Hand-over after the visit to a switchboard builder

They build feeder boards for pumping stations and office blocks and need a three-pole moulded case circuit breaker, 250 A. It must switch and isolate a feeder by hand and open by itself on overload or short circuit. Volume: 100,000 a year. Works cost: 30 euros at most.

**It must fit:**
- a backplate with four M4 screws on 35 x 126 mm;
- poles 35 mm apart and terminal rows 144 mm apart. M8 screws clamp lugs or bars up to 25 mm wide and 4 mm thick, lying 24 mm from the backplate and ending 11 mm past the hole;
- their phase barriers, in slots 4 mm wide and 6 mm deep between the poles at both ends;
- their terminal shields, whose pegs plug into four 3 mm holes at 70 x 115 mm.

**Room:** 120 mm wide, 185 mm high, and 100 mm from backplate to closed door. Mass under 1.8 kg, since the fitter holds it up one-handed.

**Duty:** 250 A continuous at 40 °C, 415 V, 50/60 Hz, 25 kA fault current, insulation 690 V, impulse 6 kV, pollution degree 3, -25 to 70 °C, to IEC 60947-2. Heat loss at most 65 W.

**Protection:** it holds at 1.05 times rated current, trips at 1.3 times within two hours, and trips at once at ten times, within 20 %. Nobody will adjust it on site.

**Use:**
- One hand works it, with 90 N at most, including the reset.
- It shows on, off and tripped. It must never rest at off with a contact welded, and must trip even if the handle is held.
- A slow hand must not harm the contacts.
- A yearly test trip is done by finger, under 20 N.
- Electricians open the front to add an auxiliary switch or a shunt trip. The front must be finger-safe (IP20) then too.
- Fault gas must not leave toward the operator.

## Design

**Three poles in 105 mm**

The pole pitch is given, so the body wants to be 3 x 35 = 105 mm wide. The terminal rows put the ends at about 165 mm. Both leave room in the 120 x 185 mm space. A 6 kV impulse at pollution degree 3 asks for 5.5 mm of air between poles, so each pole gets its own channel, 28 mm wide, with 7 mm of solid wall to the next, or 3 mm beside the mechanism.

The trip unit comes first, because it settles the cost. Current transformers and a circuit board would give adjustable curves, but nobody will adjust them, and 30 euros must also pay for copper and silver. I take a bimetal for overload and a magnet for short circuit, both fixed.

For the contacts I weigh a double break against a single one. A double break opens faster, but needs two pairs of silver tips and two arc chambers in every pole. A single break with a good gap does the job at half the silver. One arm per pole rides on a common crossbar, which turns 30 degrees from closed to open.

The current runs from the line strap through the tips, arm, braid and heater to the load terminal. The straps are copper, 18 x 4 mm: 250 A / 72 mm² = 3.5 A/mm², and 4.5 beside the M4 screw hole. Straps 8 mm thick would run cooler but add about 0.17 kg, which takes a breaker of 1.58 kg almost to the limit.

The heater is nickel silver, 2.5 mm thick, at 0.16 milliohm: 250² x 0.00016 = 10 W a pole. That is enough to bend a bimetal and still leaves more than half of the 65 W for everything else.

**Where the arc goes**

Open, the tips stand 16.8 mm apart; the arm's underside comes a little nearer the fixed tip, at about 15.8 mm. The arc runs off the fixed tip on a steel runner and into nine notched steel plates. They are set 3.2 mm apart and tilted 20 degrees, which leaves 1.5 mm between faces. Nine plates make ten short arcs. At roughly 25 to 30 V each, that is 250 to 300 V a pole, and two poles in series face a peak of 415 x 1.414 = 587 V. Together they make 500 to 600 V, so at the low end they fall short of that peak. Only a test will prove it; if it fails, the chutes need more plates.

The gas leaves through a slotted fibre plate at the line end, past a paper flap that folds out over the terminal screw. No outlet faces the front. Round each arc chamber a lip 5 mm high stands into the cover, so the joint between the mouldings is no straight way out.

The base and middle cover are compression moulded in polyester compound (BMC). It does not melt beside a heater at 125 °C or an arc. In return it cannot snap, so screws hold it: four of 25 mm, and four of 32 mm at the arc chambers. The front cover must hinge and spring into place, so it is polycarbonate.

**A handle that cannot lie**

A handle geared straight to the crossbar would close the tips as slowly as the hand moves. I use a toggle with links of 20 and 15.5 mm. Two tension springs run from its knee to the handle lever. When the handle carries them across the line of the upper links, the knee snaps to about 171 degrees, whatever the hand does. At ON each spring is stretched about 5 mm at 21.5 N/mm, so the pair pulls about 220 N.

While the tips touch, the knee stays on the ON side of the lever's pivot. With a welded pole the springs therefore drive a forced handle back to ON.

The upper links hang from a cradle, not from the frame. A latch holds the cradle's nose, and a catch on the trip bar holds the latch. Any trip turns the bar; the cradle then flies up 18.6 degrees and the crossbar opens, even with the handle held. The handle settles 11.5 degrees from OFF in its swing of 25.5, which shows the trip. Pushing it 2.5 degrees past OFF dips the cradle under the latch again.

At the tips, a contact spring pushes with about 45 N, 12 mm behind the arm's pin; the tip is 28 mm in front of it: 45 x 12 / 28 = 19 N.

The mechanism is live with the middle pole. The middle cover therefore carries a dome over it, and the plastic handle a wide skirt that closes the dome's opening. Both stay in place when the front cover is open. Two pockets under that cover take the accessories.

**Tripping**

The bimetal works over 32 mm from its rivet to a calibration screw. I estimate 1.4 mm of bend at 1.05 times rated current and 2.0 mm at 1.3 times, so the screw is set to trip at 1.7.

The armature is held off by a spring of 8 N, 14 mm below its pivot, or about 110 N mm. That should match the magnet's pull at the peak of ten times rated current. Bimetals, armatures and a red test button all push the same trip bar.

**Making 100,000**

Flat steel and copper pieces come from blanking and progressive dies. Lever, links, cradle and latch are C45, hardened, because they slide under load. The crossbar and trip bar cross all poles, so they are moulded phenolic, the trip bar round its steel catch. Handle, front and rear covers, button and chute walls are injection moulded. Fibre plates, flaps and label are cut with steel-rule dies. Pins are cold headed, and the grooves turned; screws, nuts, clips, dowels and braids are bought.

Nuts and line straps drop into the base. The mechanism is riveted up and tested by itself, then joined to the crossbar and the three load-side poles, and the whole is lowered in and screwed from the back. Chutes, vent plates and trip bar follow, and the poles are calibrated while still open to reach. Then come the middle cover, flaps, button, front cover, a rear cover over the live screws, and the terminal screws.

**Against the brief**

- Size: met. 105 x 165 mm, and 96.3 mm deep as the handle passes upright, in a room of 120 x 185 x 100 mm.
- Mass: met, 1.58 kg against 1.8 kg.
- Backplate, barriers and shields: met, as given: screws on 35 x 126 mm, slots 4 mm wide and 6 mm deep, 3 mm holes on 70 x 115 mm.
- Terminals: met, with little room. A 25 mm bar has 0.3 mm on each side and wants its corners broken. It goes in from the end, since the opening in front is 24 mm wide.
- Air between poles: not shown yet. The closest live parts, the mechanism's frame and the next pole's arm pin, are 5.8 mm apart across the poles, or about 5.3 with all end play taken up. A 3 mm wall stands between them, so the way through air is longer than that. Its length has to be worked out against the 5.5 mm, and so has the creepage for 690 V at pollution degree 3. The impulse and the 690 V insulation are to be tested.
- Isolating by hand: the open gap of 15.8 mm is well over 5.5 mm; the impulse across it is to be tested.
- 250 A at 40 °C, 50 and 60 Hz, and -25 to 70 °C: to be tested. The bimetal isn't compensated and trips earlier in heat, so the current allowed at 70 °C has to be worked out.
- Heat loss: estimated at 55 W, to be tested.
- 25 kA and the rest of IEC 60947-2: to be tested.
- Overload and instant trip: estimated, to be tested. The magnet's figure depends on iron near saturation; the tabs that set its gap can be bent.
- Switching force: estimated at about 18 N, to be tested.
- Reset force: estimated at 77 N, or 89 N with dry pins, to be tested. A handle that ends 57.3 mm from its pivot would take 90 N, and 105 N with dry pins. Softer springs would cure it, but with play and friction they have only about 1.3 times the torque that closing takes. I keep them. Instead, the handle reaches 67.3 mm from its pivot: 90 x 57.3 / 67.3 = 77 N, and 105 x 57.3 / 67.3 = 89 N. With dry pins that leaves nothing to spare, and it holds only for a push at the handle's end. A push 10 mm lower still takes 105 N, over the 90 N allowed. This stays open: the reset pin needs more leverage on the cradle.
- Front cover's swing: at OFF the handle's end passes 83 mm from the cover's hinge, and the window's far edge lies at 91 mm, so the cover clears it. At ON or tripped the handle stands in the way and has to go to OFF first.
- On, off and tripped shown, trip with the handle held, and closing independent of the hand: met by the geometry. I, T for tripped, and O are sunk 0.4 mm into the front cover beside the handle's three places; their white filling isn't in the model yet.
- Welded contact: the springs act on the lever with an arm of only 1 to 1.5 mm, about twice what friction takes. To be tested on worn pieces.
- Test trip: estimated at 10 to 15 N, to be tested. The button trips only about 0.6 mm below the cover's face, so a fingertip has to follow it into its window. If it can't, the button must stand higher.
- Finger-safe front, open or shut: met between the terminal rows, where the pockets' windows, 3 x 6 mm to the crossbar and 3.9 x 1.8 mm to the trip bar, keep out the 12 mm test finger. The terminals themselves can be touched from the front until the builder's shields are on. That can give an electrician a shock, so the instructions must call for shields on both rows before the breaker goes live, and the gas test is to be run with them on. Whether those shields are finger-safe is still to be asked of the builder.
- Auxiliary switch and shunt trip: missed. Pockets with windows to the crossbar and trip bar are there, but the model has no devices: a switch that the crossbar works and a magnet that turns the trip bar have still to be designed and tried in them.
- Gas away from the operator: outlets at the line end only; to be tested with the fault current.
- Cost: not costed; material, work and tools have to be added up against the 30 euros before release. The fixed trips, the single break and the die-cut pieces serve it.

design.py (build123d, millimetres) builds the pieces and their assembly, and ends with product, the parts list, where each made piece names the folder of its shop programs. Its other words: bodies: what moves as one, the first standing still; joins: how the copies of a body hold; joints: a tree, each at 0 in the pose drawn; stops: copies that meet at the end of a range; loops: pins that close a linkage; followers: pushed along until they touch; springs: their two ends; order: each copy with the way it comes from, and how far; show: about six seconds of the product at work; stands: false if it is held, hung or bolted down; mounted: what a wall, door or bench holds; comes_out: pulls right out; slings: cloth or cord fast to two bodies; yearly: how many are made in a year; spec: the ratings, loads, sizes and flows of such a product; tools: tool points with their payload. Part 1 of 2:

FILE: design.py
"""Three-pole moulded case circuit breaker, 250 A, with fixed thermal-magnetic trips."""
from math import acos, asin, atan2, cos, degrees, dist, radians, sin, tan

from build123d import *

# Sizes hold for the breaker on its back: x across the poles, y from the middle toward the line end, z up from the panel.
# Points of the mechanism are (y, z). A third number at a corner of an outline is its radius.

# Case
WIDTH, LENGTH, PITCH, DRAFT = 105, 165, 35, 0.5
POLES, RIBS = (-PITCH, 0, PITCH), (-PITCH / 2, PITCH / 2)
FLOOR, SEAT, ROOF = 4, 7, 53.5
SPLIT, FACE = 35, 56
END_W, END_STEP, END_CHAMFER = 101, 7, 2
BAY_W, BAY_Y, BAY_R = 24, 60.5, 3
BAR_BAY_W, BAR_BAY_R = 25.8, 1.5  # round the pads the bays take bars 25 wide
BARRIER_W, BARRIER_DEPTH = 4, 6
FIXINGS = [(x, y) for x in RIBS for y in (-63, 63)]  # M4 panel screws on 35 x 126
FIXING_WELL_D, FIXING_Z = 8.5, 39  # for an ISO 7045 head and an ISO 7092 washer
RIB_SCREWS = [(x, y) for x in RIBS for y in (-72, 72)]
CORNER_SCREWS = [(side * x, y) for side in (-1, 1) for x, y in ((47.5, -55.5), (48.7, 58))]
CASE_SCREW_Z, SHORT_SCREW_L, LONG_SCREW_L = 53, 25, 32  # the long ones hold the arc chambers shut
CASE_SCREWS = {length: [(x, y) for x, y in RIB_SCREWS + CORNER_SCREWS if end * y > 0] for end, length in ((-1, SHORT_SCREW_L), (1, LONG_SCREW_L))}
SHIELD_HOLES = [(x, y) for x in (-PITCH, PITCH) for y in (-57.5, 57.5)]
SIDE_GROOVE, SIDE_NOTCHES, NOTCH_W = (-14, -3.5), (-27, 21), 5
FLUTE_W, FLUTE_DEPTH, FLUTE_PITCH, RECESS = 1, 0.3, 2, 1
FLUTED = [(0, (-74, -15)), (0, (-2, 25)), (RECESS, (26, 57)), (0, (62, 75))]  # stretches of the middle cover's sides
POCKET_Y, POCKET_Z = (-12, 24), 44.5  # for accessories
CHANNEL_W, CHANNEL_Y, GATE_W = 28, (-52, 30), 18.8
CHAMBER_W, CHAMBER_Y, CHAMBER_R, ARM_GATE_W = 24, (32.6, 54.5), 2, 9.5  # arc chambers
LIP_T, LIP_H = 1.5, 5  # round each chamber a lip stands into the cover, against gas and creepage
LINE_GATE, OUTLET_Y, OUTLET_Z = (CHAMBER_Y[1] - 1, BAY_Y + 2), 58, (39, 49.5)
WELL_W, WELL_Y = 36, (-24, 30)  # the mechanism's room
DOME_W, DOME_T, DOME_Z, DOME_OPENING = 40, 1.4, 62.6, (-11, 20.2)  # laps the handle's skirt all round
TONGUE_H = 3  # tongues lengthen the creepage through the case joint beside the trip units
TONGUES = [((-49.7, 49.7), 1.4, (CHANNEL_Y[0], -30)), (RIBS, 2.4, (CHANNEL_Y[0], -33))]
BACK_T, BACK_LIP_Y, BACK_LIP_H = 1.5, (-2, 58), 5
BACK_SCREWS = [(-PITCH / 2, -42), (PITCH / 2, 42)]
STUB_W = 24  # of the rear cover's gate
HEAD_Z = 5  # seat of the screws from the back
PILOT_D, CASE_PILOT_D = 2.3, 2.6  # for ST2.9 screws

# Front cover and button
COVER_W, COVER_Y, COVER_Z, COVER_T = 104.6, 49, 60, 2
BAND_W, BAND_Y, BAND_Z, BAND_FLAT = 99, 25, 65, (-22, 9)
SURROUND_W, SURROUND_Z, CROWN = 22, 68, 1.3
WINDOW_W, WINDOW_Y = 13.5, (-11.5, 21)
MARK_X, MARK_L, MARK_LINE, MARK_DEPTH = 8.9, 2.8, 0.6, 0.4
COVER_SCREWS, COVER_SCREW_Z = [(x, 42) for x in RIBS], 57.4
EAR_X, EAR_Y, EAR_Z, HINGE, HINGE_D = 50.4, (-75, -40), 44, (-70.5, 50), 4.2
EAR_T = COVER_W / 2 - EAR_X
EARS = (-EAR_X - EAR_T / 2, EAR_X + EAR_T / 2)
EAR_OUTLINE = [(-COVER_Y, FACE), (EAR_Y[0], FACE - 2, 2), (EAR_Y[0] + 0.3, EAR_Z, 2), (EAR_Y[1] - 7, EAR_Z, 2), (EAR_Y[1], FACE - 2), (EAR_Y[1], FACE)]
LABEL_W, LABEL_L, LABEL_T, LABEL_AT = 37, 30, 0.2, (-29.5, -6.2)
BUTTON_AT, BUTTON_W, BUTTON_L, BUTTON_TOP = (44.5, -20), 5.2, 3.6, 65.8
BUTTON_STROKE, BUTTON_FLOOR, BUTTON_COLLAR, BUTTON_WELL_D = 2.4, 47, 61.5, 6.2
STEM_W, STEM_T, BARB, BARB_Z, WINDOW_LAND_Z = 3.6, 1.5, 0.55, BUTTON_FLOOR - 2, BAND_Z - 0.6

# Terminals, for lugs or bars with an 8.4 hole (M8)
TERMINAL_Y, PAD_W, PAD_Y, PAD_Z, STRAP_T = 72, 22, (63.5, 82.5), 24, 4
TERMINALS = [(x, y) for y in (TERMINAL_Y, -TERMINAL_Y) for x in POLES]
PAD_TAPS = [(-7, 79.5), (7, 79.5)]  # M3, for control wires
NUT_AF, NUT_H, WASHER_T, LOCK_T, TERMINAL_SCREW_L = 13, 6.8, 1.6, 2, 20
LUG_Z = PAD_Z + 4  # the screws stand open for a lug 4 thick

# Current path
STRAP_W, STRAP_R = 18, 4
LINE_PATH = [(PAD_Y[1], PAD_Z - STRAP_T / 2), (57.8, PAD_Z - STRAP_T / 2), (53, SEAT + STRAP_T / 2), (35, SEAT + STRAP_T / 2)]
LINE_SCREW_Y, LINE_SCREW_Z, LOAD_SCREW_Y, LOAD_SCREW_Z, LOAD_END = 46.5, 4.5, -58, 18, -49.5
CONTACT_Y, TIP_L, TIP_T = 40, 8, 2
HEATER_T, HEATER_R, HEATER_Y, HEATER_SCREW_Y = 2.5, 2, -45.25, -40  # resistance alloy: 0.16 milliohm, 10 W at 250 A
HEATER_PATH = [(-56, PAD_Z + HEATER_T / 2), (HEATER_Y, PAD_Z + HEATER_T / 2), (HEATER_Y, SEAT + HEATER_T / 2), (-25.5, SEAT + HEATER_T / 2)]
BRAID_W, BRAID_T, BRAID_LAP, BRAID_SAG = 14, 6.3, 7.5, (-16, 9.5)  # 50 mm2 of copper
REST_W, REST_Y, REST_Z = 3.5, (-39.5, -34.3), 15  # the heater's two tabs, bent to set the armature's gap

# Crossbar and contact arms
CROSSBAR, NECK_D, OPENING, WIPE = (0, 18.6), 11, 30, 5  # 2 mm of wipe at the tips, once the pins' play is taken up
HOLDER_W, HOLDER_NOSE, CRANK, SPRING_FLOOR = 21, 18, (12, -2.5), -12
ARM_T, ARM_TAIL, ARM_BELLY, ARM_PIN_D, ARM_PIN_L, PIN_LEAD = 6, -16, 5.1, 4, 25, 0.4
CLIP_D, CLIP_T, CLIP_GROOVE_D, CLIP_GROOVE_W, CLIP_X = 7, 0.6, 3.2, 0.65, 11  # DIN 6799
ARM_LOW = CROSSBAR[1] + CRANK[1] - SEAT - STRAP_T - 2 * TIP_T
SLOT_FLOOR, SPRING_TOP = [CRANK[1] - low / cos(radians(WIPE)) + (CRANK[0] - y) * tan(radians(WIPE)) for y, low in ((HOLDER_NOSE, ARM_BELLY), (2.8, ARM_LOW))]

# Arc chutes
SPLITTERS, SPLITTER_PITCH, SPLITTER_TILT, SPLITTER_AT = 9, 3.2, 20, (42.5, 16.5)
SPLITTER_W, SPLITTER_L, TAB_L, CHUTE_T, CHUTE_Y = 19.6, 20, 8, 1.7, (33, 52.4)
CHUTE_H, VENT_T, FLAP_T = ROOF - FLOOR - 0.3, 1.5, 0.5
VENT_W, VENT_Z, VENT_SLOTS, VENT_SLOT_L, VENT_SLOT_W = 22, (17.4, FLOOR + CHUTE_H), (28, 34.5, 41, 47.5), 16, 3.4
FLAP_W, FLAP_H = BAY_W - 2 * BAY_R, FACE - PAD_Z - 1
RUNNER_W, RUNNER_Z = 12, SEAT + STRAP_T + 0.75
RUNNER_PATH = [(CONTACT_Y + TIP_L / 2 + 0.2, RUNNER_Z), (49, RUNNER_Z), (52, RUNNER_Z + 3)]

# Toggle mechanism, live with the middle pole and shut in by the middle cover and the handle's skirt
SHEET, PLATE, PLAY = 1.5, 2, 0.1
# While the tips touch, the knee stays on the ON side of the lever's pivot: with a welded pole the handle springs back to ON.
LEVER, CRADLE, HANGER, LATCH, TRIP_BAR = (2.3, 29), (18.2, 45), (2.9, 50.3), (-13.8, 26), (-29, 41)
OFF, SWING, TRIPPED, PAST_OFF, LATCH_TURN, BAR_TURN = 5.5, 25.5, 11.5, 2.5, 15, 17  # degrees
THROW = 18.6  # degrees; the thrown cradle pulls the crossbar right open, wherever the handle is held
UPPER_L, LOWER_L = 20, 15.5
PIN_D, SHOULDER_D, SLEEVE_D, HEAD_D, HEAD_H = 3, 4, 6, 4.5, 0.6
FRAME_X, FEET, FOOT_L, FOOT_X, FRAME_SCREW_X, FOOT_HOLE_D = 15.2, (-19.5, 22.7), 7.5, 8.2, 11, 3.2
LEVER_X, LEVER_R, LEVER_BACK, BRIDGE_W, BRIDGE_Z, RESET, RESET_L, RESET_D = 15, 2.25, -8, 12.6, 33, (7.3, 26.3), 35, 3.02
KNEE_L, GROOVE_X, GROOVE_D, GROOVE_W = 24.6, 8.6, 2.4, 1.4
SLEEVE_L, SLEEVE_WALL = FRAME_X - PLATE / 2 - 2 * PLAY, 0.9
SPRING_X, HOOK_Y, HOOK_D, HOOK_Z, SINK_D = 8, 2.8, 3.6, 31, 5.5
NOSE, NOSE_R, BITE, THROAT, RAMP = (-12.2, 33.2), 0.8, 0.9, 0.7, 12  # the ramp lets the cradle throw off the freed latch
CATCH, CATCH_W, CATCH_BITE, CATCH_SLANT, HORN_SLANT = 9.2, 5, 1, 20, 45
HORN_BACK = 18  # degrees; the reset pin meets the thrown cradle only once the springs fold the knee, so the contacts stay open
HANDLE_W, HANDLE_L, SKIRT_W, SKIRT_R, SKIRT_Y = 13, 67.3, 34.6, 34.5, (-24.6, 22)  # its length keeps the reset under 90 N
HOOD_W, HOOD_L, HOOD_Z = 19.8, 10.2, 36.1  # over the springs' live hooks
BAR_D, BAR_L, HUB_D, PADDLE, FINGER_T, POST_Z = 6, 97.2, 6.8, (-3.4, 8), 2.4, 31
DOME_R = SKIRT_R + 0.4

# Trip units
RIVET_Z, BIMETAL_W, BIMETAL_T, COLLAR_H, BIMETAL_BEND = 17, 14, 1, 0.8, 4
BIMETAL_Y, YOKE_Y = HEATER_Y + HEATER_T / 2, HEATER_Y - HEATER_T / 2
YOKE_X, YOKE_Z, YOKE_T, ARMATURE_T, IRON_R = 10.5, (5, 22), 2.5, 2, 1.3
# The armature lifts at ten times the rated current, and strikes the trip bar late, when its pull has nearly doubled.
ARMATURE, ARMATURE_PIN_D, ARMATURE_TURN, POLE_Z = (-41, 31), 2.5, 10, (-19, -9)
ARMATURE_FACE, MAGNET_X = REST_Y[1] - ARMATURE_T, YOKE_X + YOKE_T
ARMATURE_Y, EAR_W, PEG_D, PEG_H = ARMATURE_FACE - ARMATURE[0], 7, 5, 0.8
SET_SCREW_L, SET_SCREW_AT = 16, (TRIP_BAR[0] + PADDLE[0] - 0.4, TRIP_BAR[1] + PADDLE[1])

UP, DOWN = (Align.CENTER, Align.CENTER, Align.MIN), (Align.CENTER, Align.CENTER, Align.MAX)
CUT = Mode.SUBTRACT


def shifted(origin, offset, angle=0):
    """The point at an offset from the origin, the offset turned by the angle."""
    return tuple(Vector(origin) + Vector(offset).rotate(Axis.Z, angle))[:2]


def seen_from(origin, point, angle=0):
    return shifted((0, 0), Vector(point) - Vector(origin), -angle)


def bearing(a, b):
    return degrees(atan2(b[1] - a[1], b[0] - a[0]))


def knee(crank_pin):
    """Where the upper and lower links meet."""
    span = dist(HANGER, crank_pin)
    fold = degrees(acos((UPPER_L**2 + span**2 - LOWER_L**2) / (2 * UPPER_L * span)))
    return shifted(HANGER, (UPPER_L, 0), bearing(HANGER, crank_pin) - fold)


ARM_PIN = shifted(CROSSBAR, CRANK, OPENING)
KNEE, KNEE_ON = knee(ARM_PIN), knee(shifted(CROSSBAR, CRANK))
TOGGLE = bearing(HANGER, KNEE_ON) - bearing(HANGER, KNEE)
RESET_PIN, HOOK = shifted(LEVER, RESET, OFF), shifted(LEVER, (0, HOOK_Z), OFF)
STOP_PIN = shifted(LEVER, (LEVER_BACK - SHOULDER_D / 2, 22), OFF + PAST_OFF)  # stops lever and cradle, and backs the latch
RESET_END = shifted(LEVER, RESET, OFF + PAST_OFF)  # pushed past OFF, the pin dips the cradle under the latch's hook
DIP = bearing(CRADLE, RESET_END) - degrees(acos(seen_from(CRADLE, RESET_PIN, HORN_SLANT)[0] / dist(CRADLE, RESET_END))) - HORN_SLANT
FRAME_PINS = (CRADLE, LATCH, STOP_PIN)
FOOT_NUTS = [(x, y) for x in (-FRAME_SCREW_X, FRAME_SCREW_X) for y in FEET]
FRAME_SCREWS = FOOT_NUTS + [(x, HEATER_SCREW_Y) for x in POLES]

# Coil springs: wire, outside diameter, active coils, free length, fitted length
MAIN_SPRING = (1.7, 9.4, 8.5, 28.2, dist(KNEE, HOOK) + 5.1)  # to the middle of the hooks' wire
SPRING_LEAN = bearing((0, GROOVE_X), (dist(KNEE, HOOK), SPRING_X))
CONTACT_SPRING = (0.9, 5.6, 3.5, 10.9, SPRING_TOP - SPRING_FLOOR)
ARMATURE_SPRING = (0.6, 6.9, 3, 11.3, ARMATURE_FACE - BIMETAL_Y - BIMETAL_T)
BAR_SPRING = (0.35, 4.2, 6, 12, TRIP_BAR[1] - FINGER_T / 2 - POST_Z)
BUTTON_SPRING = (0.45, 5.4, 6, 17, BUTTON_COLLAR - BUTTON_FLOOR)
LATCH_WIRE, LATCH_COIL_R, LATCH_COIL_PITCH, LATCH_BEND_R, LATCH_LEGS = 0.65, 3.7, 2.2, 1, (2.5, 4.3, 26)
LATCH_WRAP = 4 * 360 + 90 + bearing(LATCH, STOP_PIN) + degrees(asin((LATCH_COIL_R - (SHOULDER_D + LATCH_WIRE) / 2) / dist(LATCH, STOP_PIN)))

# Outlines of the crossbar's holders and of the stampings
HEEL = [seen_from((0, 0), (y, FLOOR - CROSSBAR[1]), OPENING) for y in (-8.5, 2.7)]  # lies on the floor at OFF
HOLDER_OUTLINE = [(-15, 0), (*HEEL[0], 1), (*HEEL[1], 10), (6, -14, 8), (HOLDER_NOSE - 0.2, -11, 3), (HOLDER_NOSE + 0.5, 0), (HOLDER_NOSE, 6.5, 5), (-6, 6.5, 7)]
HORN = shifted(RESET_PIN, (-PIN_D / 2, 0), HORN_SLANT)  # where the reset pin bears at OFF
HORN_CROWN = shifted(HORN, (0, -2), HORN_SLANT)
FLANK, FLANK_SLANT = shifted(CRADLE, seen_from(CRADLE, STOP_PIN), THROW), 67  # the thrown cradle's flank meets the stop pin
NOSE_TIP = shifted(NOSE, (2 * NOSE_R, 0), 150)
FLANK_TOP = shifted(FLANK, (11, -SHOULDER_D / 2), FLANK_SLANT)
FLANK_FOOT = (FLANK_TOP[0] - (FLANK_TOP[1] - NOSE_TIP[1]) / tan(radians(FLANK_SLANT)), NOSE_TIP[1])
CRADLE_OUTLINE = [(*NOSE_TIP, NOSE_R), (*shifted(NOSE_TIP, (3.2, 0), -60), 0.8), (-6.8, 31.2, 1.5), (-2, 40, 4), (22.4, 40.8, 4), (22.4, 49.9, 4),
                  (*shifted(HORN_CROWN, (0, -6.3), HORN_BACK), 2), (*HORN_CROWN, 8), (*shifted(HORN, (0, 1.3), HORN_SLANT), 0.6), (1, 54.4, 4),
                  (*FLANK_TOP, 4), (*FLANK_FOOT, 0.6)]
NIB, LATCH_BACK = shifted(TRIP_BAR, (CATCH + PLAY, 0), CATCH_SLANT), LATCH[0] - LATCH_COIL_R + LATCH_WIRE / 2
LATCH_OUTLINE = [(-18.1, 21.8, 4.1), (-9.6, 21.8, 4.1), (-9.6, 29, 2), (NOSE[0] - NOSE_R - THROAT, 30.4, 1), shifted(NOSE, (-NOSE_R - THROAT, NOSE_R), RAMP),
                 shifted(NOSE, (BITE, NOSE_R), RAMP), (-11.6, 45.4, 2), (-13.6, 48.8, 1), (*shifted(NIB, (0, 2.6), CATCH_SLANT), 0.8), NIB,
                 (*shifted(NIB, (5.5, 0), CATCH_SLANT - 7), 0.5), (-14.9, 39, 2), (LATCH_BACK, 35.5, 3), (LATCH_BACK, 30, 2), (-18.1, 28, 4)]
LUG = seen_from(HANGER, CRADLE, bearing(HANGER, KNEE_ON))  # at ON the lug lies against the cradle's sleeve
UPPER_OUTLINE = [(-3.8, -3.8, 3.6), (UPPER_L + 3.8, -3.8, 3.7), (UPPER_L + 3.8, 2.5, 3.7),
                 (LUG[0] + 2.5, LUG[1] - SLEEVE_D / 2, 2), (LUG[0] - 2.5, LUG[1] - SLEEVE_D / 2, 2), (3, 3.8, 2), (-3.8, 3.8, 3.6)]
LOWER_OUTLINE = [(-3.2, -3.2, 3.2), (LOWER_L + 4.4, -4.5, 4.1), (LOWER_L + 4.4, 4.5, 4.1), (-3.2, 3.2, 3.2)]
ON_EDGE = seen_from(LEVER, CRADLE, OFF - SWING)[0] - SLEEVE_D / 2  # at ON the lever lies against the cradle's sleeves
LEG_Z = BRIDGE_Z - SHEET - LEVER_R
LEVER_OUTLINE = [(-BRIDGE_W / 2, LEG_Z), (-BRIDGE_W / 2, 27.5, 1), (LEVER_BACK, 25.5, 2), (LEVER_BACK, 17, 5), (-4, -4.4, 4.3), (4, -4.4, 4.3), (ON_EDGE, 14, 5),
                 (ON_EDGE, 22.7, 2.5), (10.5, 24.2, 2.5), (10.5, LEG_Z, 2.5), (BRIDGE_W / 2, LEG_Z)]
FOOT_Z = SEAT + 2 * SHEET
FRAME_OUTLINE = [(FEET[1] + FOOT_L / 2, FOOT_Z), (FEET[1] + FOOT_L / 2, 47.3, 4), (-14.5, 54, 4), (FEET[0] - FOOT_L / 2, 32, 4),
                 (FEET[0] - FOOT_L / 2, FOOT_Z), (FEET[0] + FOOT_L / 2, FOOT_Z), (FEET[0] + FOOT_L / 2, 14, 2), (-8, 25, 5),
                 (15.5, 25, 3), (FEET[1] - FOOT_L / 2, 14, 2), (FEET[1] - FOOT_L / 2, FOOT_Z)]
ARM_OUTLINE = [(ARM_TAIL, -ARM_LOW, 1.2), (-7.5, -ARM_LOW, 2), (-4, -ARM_BELLY, 3), (8.5, -ARM_BELLY, 3), (22.5, -ARM_LOW, 6), (32.5, -ARM_LOW, 1.2),
               (32.5, 8.3, 2), (8, 9.4, 20), (ARM_TAIL, 7.2, 3)]
POLE_FACE = [shifted(ARMATURE, (ARMATURE_Y, z), -ARMATURE_TURN) for z in (POLE_Z[0] - 2, -4.5)]  # the armature closes flat on it
YOKE_OUTLINE = [(YOKE_Y + IRON_R, YOKE_Z[0]), (ARMATURE[0] - 0.5, YOKE_Z[0], 1), *POLE_FACE, (POLE_FACE[1][0], ARMATURE[1] + 4, 3), (ARMATURE[0] - 4, ARMATURE[1] + 4, 3),
                (ARMATURE[0] - 4, 29, 3), (-40.6, 25.2, 1), (-40.6, YOKE_Z[1], 1), (YOKE_Y + IRON_R, YOKE_Z[1])]  # the neck keeps the flux out of the hinge
HALF_SPLITTER = [(5, 2, 1), (3.5, 4.6, 2), (-SPLITTER_L / 2, 5.2, 1), (-SPLITTER_L / 2, SPLITTER_W / 2, 1), (-TAB_L / 2, SPLITTER_W / 2),
                 (-TAB_L / 2, SPLITTER_W / 2 + CHUTE_T, 0.5), (TAB_L / 2, SPLITTER_W / 2 + CHUTE_T, 0.5), (TAB_L / 2, SPLITTER_W / 2), (SPLITTER_L / 2, SPLITTER_W / 2, 1)]
SPLITTER_OUTLINE = [(x, -y, *r) for x, y, *r in HALF_SPLITTER] + HALF_SPLITTER[::-1]
VENT_OUTLINE = [(-VENT_W / 2, VENT_Z[0], 1), (VENT_W / 2, VENT_Z[0], 1), (VENT_W / 2, VENT_Z[1], 1), (-VENT_W / 2, VENT_Z[1], 1)]
# The catch's face keeps one radius, so it slides off the latch without lifting it; its dovetail lies in the trip bar.
CATCH_OUTLINE = [(-1, -1.3, 0.3), (1, -1, 1), (4, -2.2, 2), (*shifted((0, 0), (CATCH - 0.2, 0), -CATCH_SLANT), 0.3), (CATCH, 0), ((CATCH**2 - CATCH_BITE**2) ** 0.5, CATCH_BITE),
                 (CATCH - 1.2, CATCH_BITE - 0.3), (CATCH - 2.7, -0.5, 1), (3.8, -0.5, 2), (1, 0.7, 1), (-1, 1.3, 0.3)]
BIMETAL_OUTLINE = [(-BIMETAL_W / 2, 12, 1), (BIMETAL_W / 2, 12, 1), (BIMETAL_W / 2, 30, 5), (4, 52.8, 2), (-4, 52.8, 2), (-BIMETAL_W / 2, 30, 5)]
NECK_X = YOKE_X - 2 * PLAY - ARMATURE_T - IRON_R
ARMATURE_OUTLINE = [(-MAGNET_X, POLE_Z[0], 1), (MAGNET_X, POLE_Z[0], 1), (MAGNET_X, POLE_Z[1], 1), (NECK_X - 1, POLE_Z[1], 1), (NECK_X - 1, -EAR_W / 2, 0.8),
                    (NECK_X, -EAR_W / 2), (NECK_X, EAR_W / 2), (NECK_X - 1, EAR_W / 2, 0.8), (8, 20, 1), (4, 20, 1), (1.5, EAR_W / 2, 2),
                    (-NECK_X, EAR_W / 2), (-NECK_X, -EAR_W / 2), (1 - NECK_X, -EAR_W / 2, 0.8), (1 - NECK_X, POLE_Z[1], 1), (-MAGNET_X, POLE_Z[1], 1)]


def strap_outline(end):
    """A terminal pad and its strap, which runs inward to y = end."""
    half = [(STRAP_W / 2, end, 2), (STRAP_W / 2, PAD_Y[0] - 1, 2), (PAD_W / 2, PAD_Y[0] + 1, 2), (PAD_W / 2, PAD_Y[1], 2)]
    return half + [(-x, y, r) for x, y, r in half[::-1]]


def heater_outline(start, rest_end):
    """The heater from y = start: its two tabs run on to rest_end, beside the tongue for the braid."""
    root, tongue = REST_Y[1] - HEATER_R, HEATER_PATH[-1][0]
    half = [(STRAP_W / 2, start), (STRAP_W / 2, REST_Y[0]), (MAGNET_X, REST_Y[0]), (MAGNET_X, rest_end), (MAGNET_X - REST_W, rest_end),
            (MAGNET_X - REST_W, root), (BRAID_W / 2, root), (BRAID_W / 2, tongue)]
    return half + [(-x, y, *r) for x, y, *r in half[::-1]]


def oblong(width, length, radius):
    return [(x * width / 2, y * length / 2, radius) for x, y in ((-1, -1), (1, -1), (1, 1), (-1, 1))]


def outline(corners):
    """A polygon with its corners rounded."""
    with BuildSketch() as sketch:
        Polygon(*[corner[:2] for corner in corners], align=None)
        for x, y, *radius in corners:
            if radius:
                fillet(sketch.vertices().sort_by_distance((x, y, 0))[0], radius[0])
    return sketch.sketch


def strip(path, thickness, radius):
    """The edge view of a strip that is bent along a centre line, with that inside radius."""
    with BuildSketch() as sketch:
        with BuildLine():
            FilletPolyline(*path, radius=radius + thickness / 2)
        trace(line_width=thickness)
    return sketch.sketch


def drafted(plan, z0, z1):
    """A prism on the plan that narrows by the draft from z0 to z1."""
    with BuildPart(mode=Mode.PRIVATE) as prism:
        extrude(plan, abs(z1 - z0))
        draft(prism.faces() - prism.faces().filter_by(Plane.XY), Plane.XY, DRAFT)
    return Pos(Z=z0) * (prism.part if z1 > z0 else prism.part.mirror(Plane.XY))


def blocks(xs, width, ys, z0, z1, mode=Mode.ADD, radius=0):
    """Drafted pads or pockets, one at each x, between two ys."""
    corners = [(-width / 2, min(ys)), (width / 2, min(ys)), (width / 2, max(ys)), (-width / 2, max(ys))]
    block = drafted(outline([(*corner, radius) if radius else corner for corner in corners]), z0, z1)
    add([Pos(X=x) * block for x in xs], mode=mode)


def posts(places, d, z0, z1, mode=Mode.ADD):
    """Drafted bosses or cored holes."""
    height = abs(z1 - z0)
    with Locations([Location((x, y, z0), (0 if z1 > z0 else 180, 0, 0)) for x, y in places]):
        Cone(d / 2, d / 2 - height * tan(radians(DRAFT)), height, align=UP, mode=mode)


def side_recesses(x, ys, z0, z1):
    """Takes both sides of the case back to x."""
    blocks((-x - 5, x + 5), 10, ys, z0, z1, CUT)


def case_plan():
    with BuildSketch() as plan:
        Rectangle(WIDTH, LENGTH - 2 * END_STEP)
        Rectangle(END_W, LENGTH)
        with GridLocations(PITCH, LENGTH, 2, 2):  # slots for phase barriers
            Rectangle(BARRIER_W, 2 * BARRIER_DEPTH, mode=CUT)
    return plan.sketch


def back_plan(play):
    with BuildSketch() as plan:
        Rectangle(92 + 2 * play, 2 * (BACK_LIP_Y[1] + play))
        with Locations([(x, LOAD_SCREW_Y) for x in POLES]):
            Rectangle(16 + 2 * play, 12 + 2 * play)
        with Locations((0, sum(BACK_LIP_Y) / 2)):
            Rectangle(WIDTH + 2 * play, BACK_LIP_Y[1] - BACK_LIP_Y[0] + 2 * play)
    return plan.sketch


def around(y, length):
    return y - length / 2, y + length / 2


def chambers(z0, z1):
    blocks(POLES, CHAMBER_W, (CHAMBER_Y[0], CONTACT_Y), z0, z1, CUT)
    blocks(POLES, CHAMBER_W, (CONTACT_Y - 3, CHAMBER_Y[1]), z0, z1, CUT, CHAMBER_R)


def arch(width, ys, z0, z1, radius):
    """A drafted block whose top is rounded about the lever's pivot."""
    with BuildPart(mode=Mode.PRIVATE) as block:
        blocks([0], width, ys, z0, z1)
        with Locations(Location((0, *LEVER), (0, 90, 0))):
            Cylinder(radius, WIDTH, mode=Mode.INTERSECT)
    return block.part


def dome(play=0):
    return arch(DOME_W + 2 * play, WELL_Y, FACE, DOME_Z + play, DOME_R + DOME_T + play)


def make_base():
    pedestal, lip = PAD_Z - STRAP_T, SPLIT + LIP_H
    with BuildPart() as base:
        add(drafted(case_plan(), SPLIT, 0))
        for end in (-1, 1):
            blocks(POLES, BAR_BAY_W, (end * BAY_Y, end * LENGTH), SPLIT, pedestal, CUT, BAR_BAY_R)
            blocks(POLES, 22, (end * 66.5, end * 80), 0, 4.5, CUT, 2)  # coring
        # pole channels, arc chambers, gates for arms and straps, and nut traps
        blocks(POLES, CHANNEL_W, CHANNEL_Y, SPLIT, FLOOR, CUT)
        blocks([0], WELL_W, WELL_Y, SPLIT, FLOOR, CUT, 1)
        blocks(POLES, CHAMBER_W + 2 * LIP_T, (CHANNEL_Y[1], CHAMBER_Y[1] + LIP_T), SPLIT, lip, radius=CHAMBER_R + LIP_T)
        chambers(lip, FLOOR)
        blocks(POLES, ARM_GATE_W, (CHANNEL_Y[1] - 1, CHAMBER_Y[0] + 1), lip, SEAT + STRAP_T, CUT)
        blocks(POLES, GATE_W, LINE_GATE, lip, SEAT, CUT)
        blocks(POLES, GATE_W, (CHANNEL_Y[0] + 1, -BAY_Y - 2), SPLIT, pedestal, CUT)
        with BuildSketch(mode=Mode.PRIVATE) as hexagon:
            RegularPolygon(NUT_AF / 2 + 0.2, 6, major_radius=False)
        trap = drafted(hexagon.sketch, pedestal, pedestal - NUT_H - 0.2)
        with Locations(TERMINALS):
            add(trap, mode=CUT)
        posts(TERMINALS, 9, pedestal, SEAT, CUT)
        # seats of straps, heaters and frame, ribs that locate the frame, and the trip bar's spring post
        blocks(POLES, STRAP_W, (LINE_PATH[-1][0], CHAMBER_Y[1]), FLOOR, SEAT)
        blocks(POLES, STRAP_W, (HEATER_Y, HEATER_PATH[-1][0]), FLOOR, SEAT)
        shelves, shelf_w = (-FRAME_SCREW_X - 2, FRAME_SCREW_X + 2), 13.2
        for y, end, wall in zip(FEET, (-1, 1), WELL_Y):
            blocks(shelves, shelf_w, (y - end * (FOOT_L / 2 + 1), wall + end), FLOOR, SEAT)
            blocks((-FRAME_X, FRAME_X), 8, (y + end * (FOOT_L / 2 + PLAY), wall + end), SEAT, SEAT + SHEET)
        blocks([BUTTON_AT[0] + 1.9], 8, around(BUTTON_AT[1], 7), FLOOR, POST_Z, radius=1)
        posts([BUTTON_AT], 3, POST_Z, POST_Z + 3)
        # bearings of crossbar and trip bar
        blocks(RIBS, 10, around(CROSSBAR[0], NECK_D + 5), SPLIT, CROSSBAR[1], CUT)
        blocks(RIBS, PITCH - CHANNEL_W, around(TRIP_BAR[0], BAR_D + 4), SPLIT, TRIP_BAR[1])
        with BuildSketch(Plane.YZ):
            for centre, d in ((CROSSBAR, NECK_D), (TRIP_BAR, BAR_D)):
                with Locations(centre):
                    Circle(d / 2 + 0.12)
        extrude(amount=PITCH, both=True, mode=CUT)
        for xs, width, ys in TONGUES:
            blocks(xs, width, ys, SPLIT, SPLIT + TONGUE_H)
        # grooves for accessory wires, and the rear cover's recess
        side_recesses(WIDTH / 2 - 0.9, SIDE_GROOVE, 0, SPLIT)
        side_recesses(WIDTH / 2 - 1.5, (CHANNEL_Y[0], BACK_LIP_Y[1] + 0.2), 0, BACK_LIP_H + 0.2)
        add(drafted(back_plan(0.2), 0, BACK_T), mode=CUT)
        blocks([0], STUB_W + 2, around(BACK_LIP_Y[1], 1.6), 0, BACK_T, CUT)
        # screw holes
        posts(FIXINGS, 5.1, 0, SPLIT, CUT)
        for length, places in CASE_SCREWS.items():
            posts(places, CASE_PILOT_D, SPLIT, CASE_SCREW_Z - length - 1.5, CUT)
        posts(RIB_SCREWS, 5, 0, CASE_SCREW_Z - LONG_SCREW_L - 4, CUT)
        posts(BACK_SCREWS, 8.4, BACK_T, BACK_T + 0.9, CUT)
        posts(BACK_SCREWS, PILOT_D + 0.1, BACK_T, 11, CUT)
        for y, seat, strap in ((LINE_SCREW_Y, LINE_SCREW_Z, SEAT), (LOAD_SCREW_Y, LOAD_SCREW_Z, pedestal)):
            posts([(x, y) for x in POLES], 8.8, BACK_T, seat, CUT)
            posts([(x, y) for x in POLES], 4.5, seat, strap, CUT)
        posts(FRAME_SCREWS, 6.4, BACK_T, HEAD_Z, CUT)
        posts(FRAME_SCREWS, 3.5, HEAD_Z, SEAT, CUT)
    return base.part


def gas_outlets():
    with BuildPart(mode=Mode.PRIVATE) as outlets:
        with BuildSketch(Plane.XZ.offset(-OUTLET_Y + 0.5)):
            with Locations([(x, sum(OUTLET_Z) / 2) for x in POLES]):
                Rectangle(VENT_SLOT_L - 0.5, OUTLET_Z[1] - OUTLET_Z[0])
        extrude(amount=-LENGTH / 2, taper=-DRAFT)
    return outlets.part


def flutes(x, ys):
    """Fine grooves in both sides of the middle cover, where these stand at x."""
    with BuildSketch(mode=Mode.PRIVATE) as plan:
        Rectangle(2, FLUTE_W)
    groove = drafted(plan.sketch, FACE, SPLIT)
    add([Pos(side * (x + 1 - FLUTE_DEPTH - (FACE - SPLIT) * tan(radians(DRAFT))), y) * groove for side in (-1, 1) for y in range(*ys, FLUTE_PITCH)], mode=CUT)


def make_middle_cover():
    well = (TRIP_BAR[0] - BAR_D / 2 - 1, CHAMBER_Y[0])
    with BuildPart() as cover:
        add(drafted(case_plan(), SPLIT, FACE))
        rim = cover.faces().sort_by(Axis.Z)[-1].edges().group_by(Axis.Y)
        chamfer(rim[0] + rim[-1], END_CHAMFER)
        for end in (-1, 1):
            blocks(POLES, BAY_W, (end * BAY_Y, end * LENGTH), FACE, SPLIT, CUT, BAY_R)
        # channels, and arc chambers with their rebates, gates and gas outlets
        blocks(POLES, CHANNEL_W, CHANNEL_Y, SPLIT, ROOF, CUT)
        chambers(SPLIT, ROOF)
        blocks(POLES, CHAMBER_W + 2 * LIP_T + 0.4, (CHANNEL_Y[1] - 5, CHAMBER_Y[1] + LIP_T + 0.2), SPLIT, SPLIT + LIP_H + 0.25, CUT, CHAMBER_R + LIP_T + 0.2)
        blocks([0], WELL_W, well, SPLIT, ROOF, CUT, 1)
        blocks([0], CHAMBER_W - 0.4, around(well[1], 2), SPLIT, ROOF, CUT)
        blocks([0], SPLITTER_W - 0.6, (well[1], well[1] + 2), ROOF, SPLIT + LIP_H + 1.5)
        blocks(POLES, ARM_GATE_W, (CHANNEL_Y[1] - 1, CONTACT_Y), SPLIT, 48, CUT)
        blocks(POLES, VENT_SLOT_L, (LINE_GATE[0], OUTLET_Y), SPLIT, OUTLET_Z[1] + 0.5, CUT)
        add(gas_outlets(), mode=CUT)
        # the dome over the mechanism
        add(dome())
        add(arch(WELL_W, WELL_Y, SPLIT, SURROUND_Z, DOME_R), mode=CUT)
        blocks([0], WELL_W, DOME_OPENING, SPLIT, SURROUND_Z, CUT)
        # accessory pockets, open to the crossbar and on the left to the trip bar, and the button's well
        fingers = (-BUTTON_AT[0], BUTTON_AT[0])
        blocks((1 - EAR_X, EAR_X - 1), 3, (CHANNEL_Y[0] - 1, EAR_Y[1] + 3), ROOF, EAR_Z - 4)  # wall behind the ears
        blocks((-PITCH, PITCH), CHANNEL_W + 1, (-14, 26), ROOF, POCKET_Z - 2)
        blocks(fingers, 10, around(BUTTON_AT[1] + 1, 12), ROOF, BARB_Z, radius=1)
        blocks([BUTTON_AT[0]], 6, (BUTTON_AT[1] + 1.8, -13), BARB_Z, TRIP_BAR[1] + FINGER_T / 2)  # the trip bar's rest
        blocks((-PITCH, PITCH), CHANNEL_W - 1, POCKET_Y, FACE, POCKET_Z, CUT)
        blocks(fingers, 3, around(CRANK[0], 6), POCKET_Z, POCKET_Z - 2, CUT)
        blocks(fingers[:1], BUTTON_WELL_D, (BUTTON_AT[1] - 3, POCKET_Y[0] + 1), FACE, BUTTON_FLOOR, CUT)
        posts([BUTTON_AT], BUTTON_WELL_D, FACE, BUTTON_FLOOR, CUT)
        blocks(fingers, STEM_W + 0.3, around(BUTTON_AT[1], STEM_T + 0.3), BUTTON_FLOOR, BARB_Z, CUT)
        # walls that shut the straps' gates, and caps of the bearings
        for ys in ((-BAY_Y, -BAY_Y + 3.5), (OUTLET_Y, BAY_Y)):
            blocks(POLES, GATE_W - 0.5, ys, SPLIT, PAD_Z + 0.3)
        blocks((-19.5, 19.5), 3, around(CROSSBAR[0], NECK_D + 4.7), SPLIT, CROSSBAR[1] + 0.3)
        blocks(RIBS, 9, around(TRIP_BAR[0], BAR_D + 4.4), SPLIT, TRIP_BAR[1] + 0.3, CUT)
        with BuildSketch(Plane.YZ):
            for centre, d in ((CROSSBAR, NECK_D), (TRIP_BAR, BAR_D)):
                with Locations(centre):
                    Circle(d / 2 + 0.12)
        extrude(amount=PITCH, both=True, mode=CUT)
        for xs, width, (y0, y1) in TONGUES:
            blocks(xs, width + 0.5, (y0 - 0.25, y1 + 0.25), SPLIT, SPLIT + TONGUE_H + 0.25, CUT)
        # sides: recesses, wire outlets, room for the front cover's ears, and flutes
        side_recesses(WIDTH / 2 - RECESS, (BAND_Y, CORNER_SCREWS[1][1]), FACE, SPLIT)
        side_recesses(WIDTH / 2 - 1.8, SIDE_GROOVE, FACE, SPLIT)
        for y in SIDE_NOTCHES:
            side_recesses(EAR_X - 0.2 if y < 0 else 46, around(y, NOTCH_W), FACE, EAR_Z + 1)
        side_recesses(EAR_X - 0.3, (END_STEP - LENGTH / 2 - 0.5, EAR_Y[1] + 0.5), FACE, EAR_Z - 2)
        with Locations((-EAR_X, *HINGE), (EAR_X, *HINGE)):
            Cylinder(HINGE_D / 2, 3.4, rotation=(0, 90, 0), mode=CUT)
        for recess, ys in FLUTED:
            flutes(WIDTH / 2 - recess, ys)
        # screw holes
        posts(FIXINGS, FIXING_WELL_D, FACE, FIXING_Z, CUT)
        posts(FIXINGS, 4.7, FIXING_Z, SPLIT, CUT)
        posts(SHIELD_HOLES, 3, FACE, FACE - 4.5, CUT)
        posts(COVER_SCREWS, 2.9, FACE, FACE - 13, CUT)
        posts(RIB_SCREWS, 6.2, FACE, CASE_SCREW_Z, CUT)
        for x, y in CORNER_SCREWS:
            with BuildSketch(Plane.XY.offset(FACE)):
                SlotCenterPoint((1.1 * x, y), (x, y), 6)
            extrude(amount=CASE_SCREW_Z - FACE, mode=CUT)
        posts(RIB_SCREWS + CORNER_SCREWS, 3.6, CASE_SCREW_Z, SPLIT, CUT)
    return cover.part


def make_front_cover():
    with BuildPart() as cover:
        blocks([0], BAND_W, around(0, 2 * BAND_Y + 4), COVER_Z, BAND_Z)
        with BuildSketch(Plane.YZ):
            Polygon((-BAND_Y - 0.5, COVER_Z), (BAND_Y + 0.5, COVER_Z), (BAND_Y, BAND_Z - 1.5), (BAND_FLAT[1], BAND_Z),
                    (BAND_FLAT[0], BAND_Z), (-BAND_Y, BAND_Z - 1), align=None)
        extrude(amount=BAND_W, both=True, mode=Mode.INTERSECT)
        chamfer([edge for edge in cover.edges() if abs(edge.center().X) > BAND_W / 2 - 1 and edge.center().Z > BAND_Z - 1], 0.6)
        with BuildPart():  # the handle's crowned surround
            blocks([0], SURROUND_W, around(0, 2 * BAND_Y), COVER_Z, SURROUND_Z + 1, radius=0.6)
            with BuildSketch(Plane.YZ):
                with BuildLine():
                    crown = SagittaArc((-BAND_Y - 1, SURROUND_Z - CROWN), (BAND_Y + 1, SURROUND_Z - CROWN), CROWN)
                    Polyline(crown @ 1, (BAND_Y + 1, FACE), (-BAND_Y - 1, FACE), crown @ 0)
                make_face()
            extrude(amount=SURROUND_W, both=True, mode=Mode.INTERSECT)
        blocks([0], COVER_W, around(0, 2 * COVER_Y), FACE, COVER_Z)
        chamfer(cover.faces().filter_by(Plane.XY).sort_by(Axis.Z)[1].outer_wire().edges().filter_by(Axis.X), 1.2)
        # hollow back, with room for the handle
        blocks([0], COVER_W - 2 * COVER_T - 1, around(0, 2 * (COVER_Y - COVER_T)), FACE, COVER_Z - COVER_T, CUT, 1)
        blocks([0], BAND_W - 3.6, (1.7 - BAND_Y, 14), FACE, BAND_Z - COVER_T, CUT)
        blocks([0], BAND_W - 3.6, (0, BAND_Y - 1.7), FACE, BAND_Z - COVER_T - 1, CUT)
        blocks([0], SURROUND_W - 2 * COVER_T, (COVER_T - BAND_Y, WINDOW_Y[0] - COVER_T), FACE, BAND_Z, CUT)
        blocks([0], SURROUND_W, (WINDOW_Y[0] - COVER_T, BAND_Y - 1), BAND_Z - COVER_T, COVER_Z - COVER_T)
        add(handle_room(), mode=CUT)
        blocks([0], WINDOW_W, WINDOW_Y, SURROUND_Z, FACE, CUT)
        for turn, mark in ((OFF - SWING, "I"), (OFF - TRIPPED, "T"), (OFF, "O")):  # sunk beside the handle's three places
            y = LEVER[0] - (SURROUND_Z - LEVER[1]) * tan(radians(turn))
            with BuildSketch(Plane.XY.offset(SURROUND_Z - CROWN * (y / (BAND_Y + 1)) ** 2)):
                with Locations((MARK_X, y)):
                    if mark == "O":
                        Circle(MARK_L / 2)
                        Circle(MARK_L / 2 - MARK_LINE, mode=CUT)
                    else:
                        Rectangle(MARK_LINE, MARK_L)
                    if mark == "T":
                        with Locations((0, (MARK_L - MARK_LINE) / 2)):
                            Rectangle(MARK_L, MARK_LINE)
            extrude(amount=MARK_DEPTH, both=True, mode=CUT)
        for z, flare in ((BAND_Z, 0), (WINDOW_LAND_Z, 0), (BAND_Z - COVER_T, 1.2)):  # the window flares inward, to swing over the button
            with BuildSketch(Plane((*BUTTON_AT, z))):
                RectangleRounded(BUTTON_W + 0.4 + flare / 3, BUTTON_L + 0.7 + flare, 0.6)
        loft(ruled=True, mode=CUT)
        posts(COVER_SCREWS, 11, COVER_Z - COVER_T, FACE)
        posts(COVER_SCREWS, 8, COVER_Z, COVER_SCREW_Z, CUT)
        posts(COVER_SCREWS, 4, COVER_SCREW_Z, FACE, CUT)
        with BuildPart():  # hinge ears, and tabs in the side notches
            blocks(EARS, EAR_T, (-LENGTH / 2, COVER_Y), FACE, EAR_Z - 1)
            with BuildSketch(Plane.YZ):
                add(outline(EAR_OUTLINE))
                with Locations([(y, FACE - 1.25) for y in SIDE_NOTCHES]):
                    Rectangle(NOTCH_W - 1, 2.5)
            extrude(amount=WIDTH, both=True, mode=Mode.INTERSECT)
        with Locations((-EAR_X, *HINGE), (EAR_X, *HINGE)):  # pegs
            Cylinder(HINGE_D / 2 - PLAY, 2, rotation=(0, 90, 0))
    return cover.part


def handle_room():
    """What the middle cover's dome and the handle's skirt and hood take of the front cover."""
    window = (WINDOW_Y[0] - 0.3, WINDOW_Y[1] + 0.3)
    return dome(0.3) + arch(WELL_W, window, FACE, SURROUND_Z, DOME_R) + arch(HOOD_W + 0.6, window, FACE, SURROUND_Z, HOOD_Z + 0.7)


def make_rear_cover():
    with BuildPart() as cover:
        extrude(back_plan(0), BACK_T)
        blocks((0.65 - WIDTH / 2, WIDTH / 2 - 0.65), 1.3, BACK_LIP_Y, BACK_T, BACK_LIP_H)
        posts(BACK_SCREWS, 8, BACK_T, BACK_T + 0.9)
        with Locations([Location((x, y, 0), (180, 0, 0)) for x, y in BACK_SCREWS]):
            CounterSinkHole(1.65, 3.15, counter_sink_angle=90)
    return cover.part


def make_rating_label():
    return stamping(oblong(LABEL_W, LABEL_L, 0.5), LABEL_T)


def make_handle():
    with BuildPart() as handle:
        blocks([0], HANDLE_W, (-5, 5), BRIDGE_Z, HANDLE_L)
        with BuildSketch(Plane.YZ):
            add(outline([(-4.1, BRIDGE_Z), (4.1, BRIDGE_Z), (3.9, 42), (3, 53, 10), (2.9, HANDLE_L, 0.8), (-2.9, HANDLE_L, 0.8), (-3, 53, 10), (-3.9, 42)]))
        extrude(amount=HANDLE_W, both=True, mode=Mode.INTERSECT)
        with BuildSketch(Plane.YZ):  # skirt, and a seat that keys on the lever's bridge
            Circle(SKIRT_R)
            Circle(BRIDGE_Z, mode=CUT)
            with Locations((SKIRT_Y[0], 0)):
                Rectangle(SKIRT_Y[1] - SKIRT_Y[0], SKIRT_R + 1, align=Align.MIN, mode=Mode.INTERSECT)
            with Locations((0, BRIDGE_Z - 0.6)):
                Rectangle(BRIDGE_W + 3.6, 1.6)
            with Locations((0, BRIDGE_Z - 1)):
                Rectangle(BRIDGE_W + 0.2, 2, mode=CUT)
        extrude(amount=SKIRT_W / 2, both=True)
        blocks([0], HOOD_W, around(0, HOOD_L), BRIDGE_Z, HOOD_Z, radius=0.6)
        blocks((-SPRING_X, SPRING_X), MAIN_SPRING[0] + 0.4, around(0, HOOD_L - 2), BRIDGE_Z, HOOD_Z - 1, CUT)
        posts([(0, 0)], PILOT_D, BRIDGE_Z, HANDLE_L - 5, CUT)
        blocks((-4, 4), 2, (-1.8, 1.8), BRIDGE_Z, HANDLE_L - 7, CUT, 0.6)  # coring
    return handle.part


def make_trip_button():
    """It lies flat, its head toward +y. The split stem keys it, and its barbs snap under the floor of the well."""
    tip, shoulder, side = TRIP_BAR[1] + FINGER_T / 2 + 0.5, BUTTON_FLOOR + BUTTON_STROKE, STEM_W / 2
    with BuildPart() as button:
        with BuildSketch(Plane.XZ.offset(-BUTTON_TOP)):
            RectangleRounded(BUTTON_W, BUTTON_L, 0.6)
        extrude(amount=BUTTON_TOP - BUTTON_COLLAR)
        fillet(button.faces().sort_by(Axis.Y)[-1].edges(), 0.3)
        with Locations((0, BUTTON_COLLAR + 0.6)):  # the spring's seat
            Box(BUTTON_W, 1.2, BUTTON_L + 2)
        with Locations((0, (BUTTON_COLLAR + shoulder) / 2)):  # shank and stem
            Box(STEM_W, BUTTON_COLLAR - shoulder, STEM_T + 1.1)
        with BuildSketch():
            Polygon((0, shoulder), (0, tip), (side, tip), (side + BARB, BARB_Z - 0.3), (side + BARB, BARB_Z), (side, BARB_Z), (side, shoulder), align=None)
            mirror(about=Plane.YZ)
        extrude(amount=STEM_T / 2, both=True)
        with BuildSketch(Plane((0, tip, 0))):
            SlotOverall(26, 1.3, rotation=90)
        extrude(amount=STEM_T, both=True, mode=CUT)
    return button.part


def stamping(corners, thickness, holes=()):
    """A flat piece about its middle plane; each hole is a centre and a diameter."""
    with BuildPart() as piece:
        with BuildSketch():
            add(outline(corners))
            for centre, d in holes:
                with Locations(centre):
                    Circle(d / 2, mode=CUT)
        extrude(amount=thickness / 2, both=True)
    return piece.part


def pad_holes(screw_y):
    return [((0, TERMINAL_Y), 8.5), ((0, screw_y), 4), *[(at, 3) for at in PAD_TAPS]]


def make_line_strap():
    with BuildPart() as strap:
        extrude(Plane.YZ * strip(LINE_PATH, STRAP_T, STRAP_R), PAD_W, both=True)
        add(stamping(strap_outline(LINE_PATH[-1][0]), 4 * PAD_Z, pad_holes(LINE_SCREW_Y)), mode=Mode.INTERSECT)
    return strap.part


def make_load_terminal():
    return stamping(strap_outline(-LOAD_END), STRAP_T, pad_holes(-LOAD_SCREW_Y))


def make_arc_runner():
    """It leads the arc's root off the fixed tip, over the strap's screw and under the splitters."""
    with BuildPart() as runner:
        extrude(Plane.YZ * strip(RUNNER_PATH, SHEET, SHEET), RUNNER_W / 2, both=True)
    return runner.part


def make_heater():
    foot, rest = SEAT + HEATER_T / 2, REST_Y[1] + HEATER_T / 2
    with BuildPart() as heater:
        extrude(Plane.YZ * strip(HEATER_PATH, HEATER_T, HEATER_R), MAGNET_X, both=True)
        add(stamping(heater_outline(HEATER_PATH[0][0], REST_Y[1] - HEATER_R + 0.01), 4 * PAD_Z, [((0, HEATER_SCREW_Y), 3)]), mode=Mode.INTERSECT)  # M3
        tab = strip([(REST_Y[0] + 2, foot), (rest, foot), (rest, REST_Z)], HEATER_T, HEATER_R)
        for side in (-1, 1):
            extrude(Plane.YZ.offset(side * (MAGNET_X - REST_W / 2)) * tab, REST_W / 2, both=True)
        with Locations(Location((0, HEATER_Y, RIVET_Z), (90, 0, 0))):
            Hole((PIN_D + PLAY) / 2)
    return heater.part


def make_braid():
    """Welded on the heater's tongue and, parted in two, on the arm's tail at the crossbar's axis, where it hardly moves."""
    tongue, level = HEATER_PATH[-1][0], SEAT + HEATER_T + BRAID_T / 2
    tail = [shifted(ARM_PIN, (ARM_TAIL + y, BRAID_T / 2 - ARM_LOW), OPENING - WIPE) for y in (-4.5, BRAID_LAP)]
    with BuildPart() as braid:
        extrude(Plane.YZ * strip([(tongue - BRAID_LAP, level), (tongue + 1.5, level), BRAID_SAG, *tail], BRAID_T, 3), BRAID_W / 2, both=True)
        with Locations(Location((0, *tail[1]), (OPENING - WIPE, 0, 0))):
            Box(ARM_T, 2 * (BRAID_LAP + 1.5), 2 * BRAID_T, mode=CUT)
    return braid.part


def make_tip(width):
    with BuildPart() as tip:
        with BuildSketch():
            RectangleRounded(width, TIP_L, 0.8)
        extrude(amount=TIP_T)
    return tip.part


def make_fixed_tip():
    return make_tip(TIP_L)


def make_moving_tip():
    return make_tip(ARM_T)


def make_contact_arm():
    return stamping(ARM_OUTLINE, ARM_T, [((0, 0), ARM_PIN_D + PLAY)])


def make_crossbar():
    with BuildPart() as bar:
        for z in (-15, 9):
            blocks(POLES, HOLDER_W, (-17, 22), 0, z)
        with BuildSketch(Plane.YZ):
            add(outline(HOLDER_OUTLINE))
        extrude(amount=WIDTH / 2, both=True, mode=Mode.INTERSECT)
        with BuildSketch():  # necks, with collars that baffle the gas and set the end play
            inner, collar, outer = HOLDER_W / 2 - 1, PITCH - CHANNEL_W / 2 + 0.4, PITCH - HOLDER_W / 2 + 1
            Polygon((inner, 0), (outer, 0), (outer, 7.3), (collar + 0.2, 7.3), (collar, NECK_D / 2), (inner, NECK_D / 2), align=None)
            mirror(about=Plane.YZ)
        revolve(axis=Axis.X)
        add(arm_slots(), mode=CUT)
        with Locations(Location((0, *CRANK), (0, 90, 0))):
            Hole((ARM_PIN_D + PLAY) / 2)
    return bar.part


def arm_slots():
    """Room in the crossbar for arms, lower links, braids and contact springs."""
    with BuildPart() as slots:
        blocks((-PITCH, PITCH), ARM_T + 0.7, (0, 22), 9, SLOT_FLOOR)
        blocks([0], ARM_T + 2 * SHEET + 0.9, (0, 22), 9, SLOT_FLOOR)
        blocks(POLES, BRAID_W + 1.4, (-17, 6), 9, SLOT_FLOOR)
        blocks(POLES, BRAID_W + 1.4, (-17, -8), 9, -15)
        posts([(x, 0) for x in POLES], CONTACT_SPRING[1] + 0.6, 0, SPRING_FLOOR)
    return slots.part


def make_splitter():
    return stamping(SPLITTER_OUTLINE, SHEET)


def make_chute_wall():
    with BuildPart() as wall:
        with BuildSketch():
            with Locations((sum(CHUTE_Y) / 2, FLOOR + CHUTE_H / 2)):
                RectangleRounded(CHUTE_Y[1] - CHUTE_Y[0], CHUTE_H, 1)
            with Locations([shifted(SPLITTER_AT, (0, k * SPLITTER_PITCH)) for k in range(SPLITTERS)]):
                Rectangle(TAB_L - 0.08, SHEET, rotation=SPLITTER_TILT, mode=CUT)
        extrude(amount=CHUTE_T / 2, both=True)
    return wall.part


def make_vent_plate():
    with BuildPart() as plate:
        with BuildSketch():
            add(outline(VENT_OUTLINE))
            with Locations([(0, y) for y in VENT_SLOTS]):
                SlotOverall(VENT_SLOT_L, VENT_SLOT_W, mode=CUT)
        extrude(amount=VENT_T / 2, both=True)
    return plate.part


def make_vent_flap():
    return stamping(oblong(FLAP_W, FLAP_H, 0.5), FLAP_T)

def make_side_plate(side):
    holes = [(at, PIN_D + PLAY / 2) for at in (*FRAME_PINS, LEVER)]
    middle = side * (FRAME_X + SHEET / 2)
    with BuildPart() as plate:
        add(Plane.YZ.offset(middle) * stamping(FRAME_OUTLINE, SHEET, holes))
        foot = strip([(middle, FOOT_Z + 1), (middle, SEAT + SHEET / 2), (side * FOOT_X, SEAT + SHEET / 2)], SHEET, SHEET)
        for y in FEET:
            extrude(Plane.XZ.offset(-y) * foot, FOOT_L / 2, both=True)
        with Locations([(side * FRAME_SCREW_X, y, SEAT + SHEET) for y in FEET]):
            Hole(FOOT_HOLE_D / 2)
    return plate.part


def make_left_plate():
    return make_side_plate(-1)


def make_right_plate():
    return make_side_plate(1)


def make_handle_lever():
    leg, bridge = LEVER_X - SHEET / 2, BRIDGE_Z - SHEET / 2
    with BuildPart() as lever:
        extrude(Plane.XZ * strip([(-leg, LEG_Z - 1), (-leg, bridge), (leg, bridge), (leg, LEG_Z - 1)], SHEET, LEVER_R), BRIDGE_W / 2, both=True)
        for x in (-leg, leg):
            add(Plane.YZ.offset(x) * stamping(LEVER_OUTLINE, SHEET, [((0, 0), SHOULDER_D + PLAY), (RESET, PIN_D)]))
        with Locations(Location((0, 0, BRIDGE_Z - SHEET), (180, 0, 0))):
            CounterSinkHole(1.55, SINK_D / 2, counter_sink_angle=90)
            with GridLocations(2 * SPRING_X, 2 * HOOK_Y, 2, 2):
                Hole(HOOK_D / 2)
    return lever.part


def make_cradle():
    return stamping(CRADLE_OUTLINE, PLATE, [(at, SHOULDER_D + PLAY) for at in (CRADLE, HANGER)])
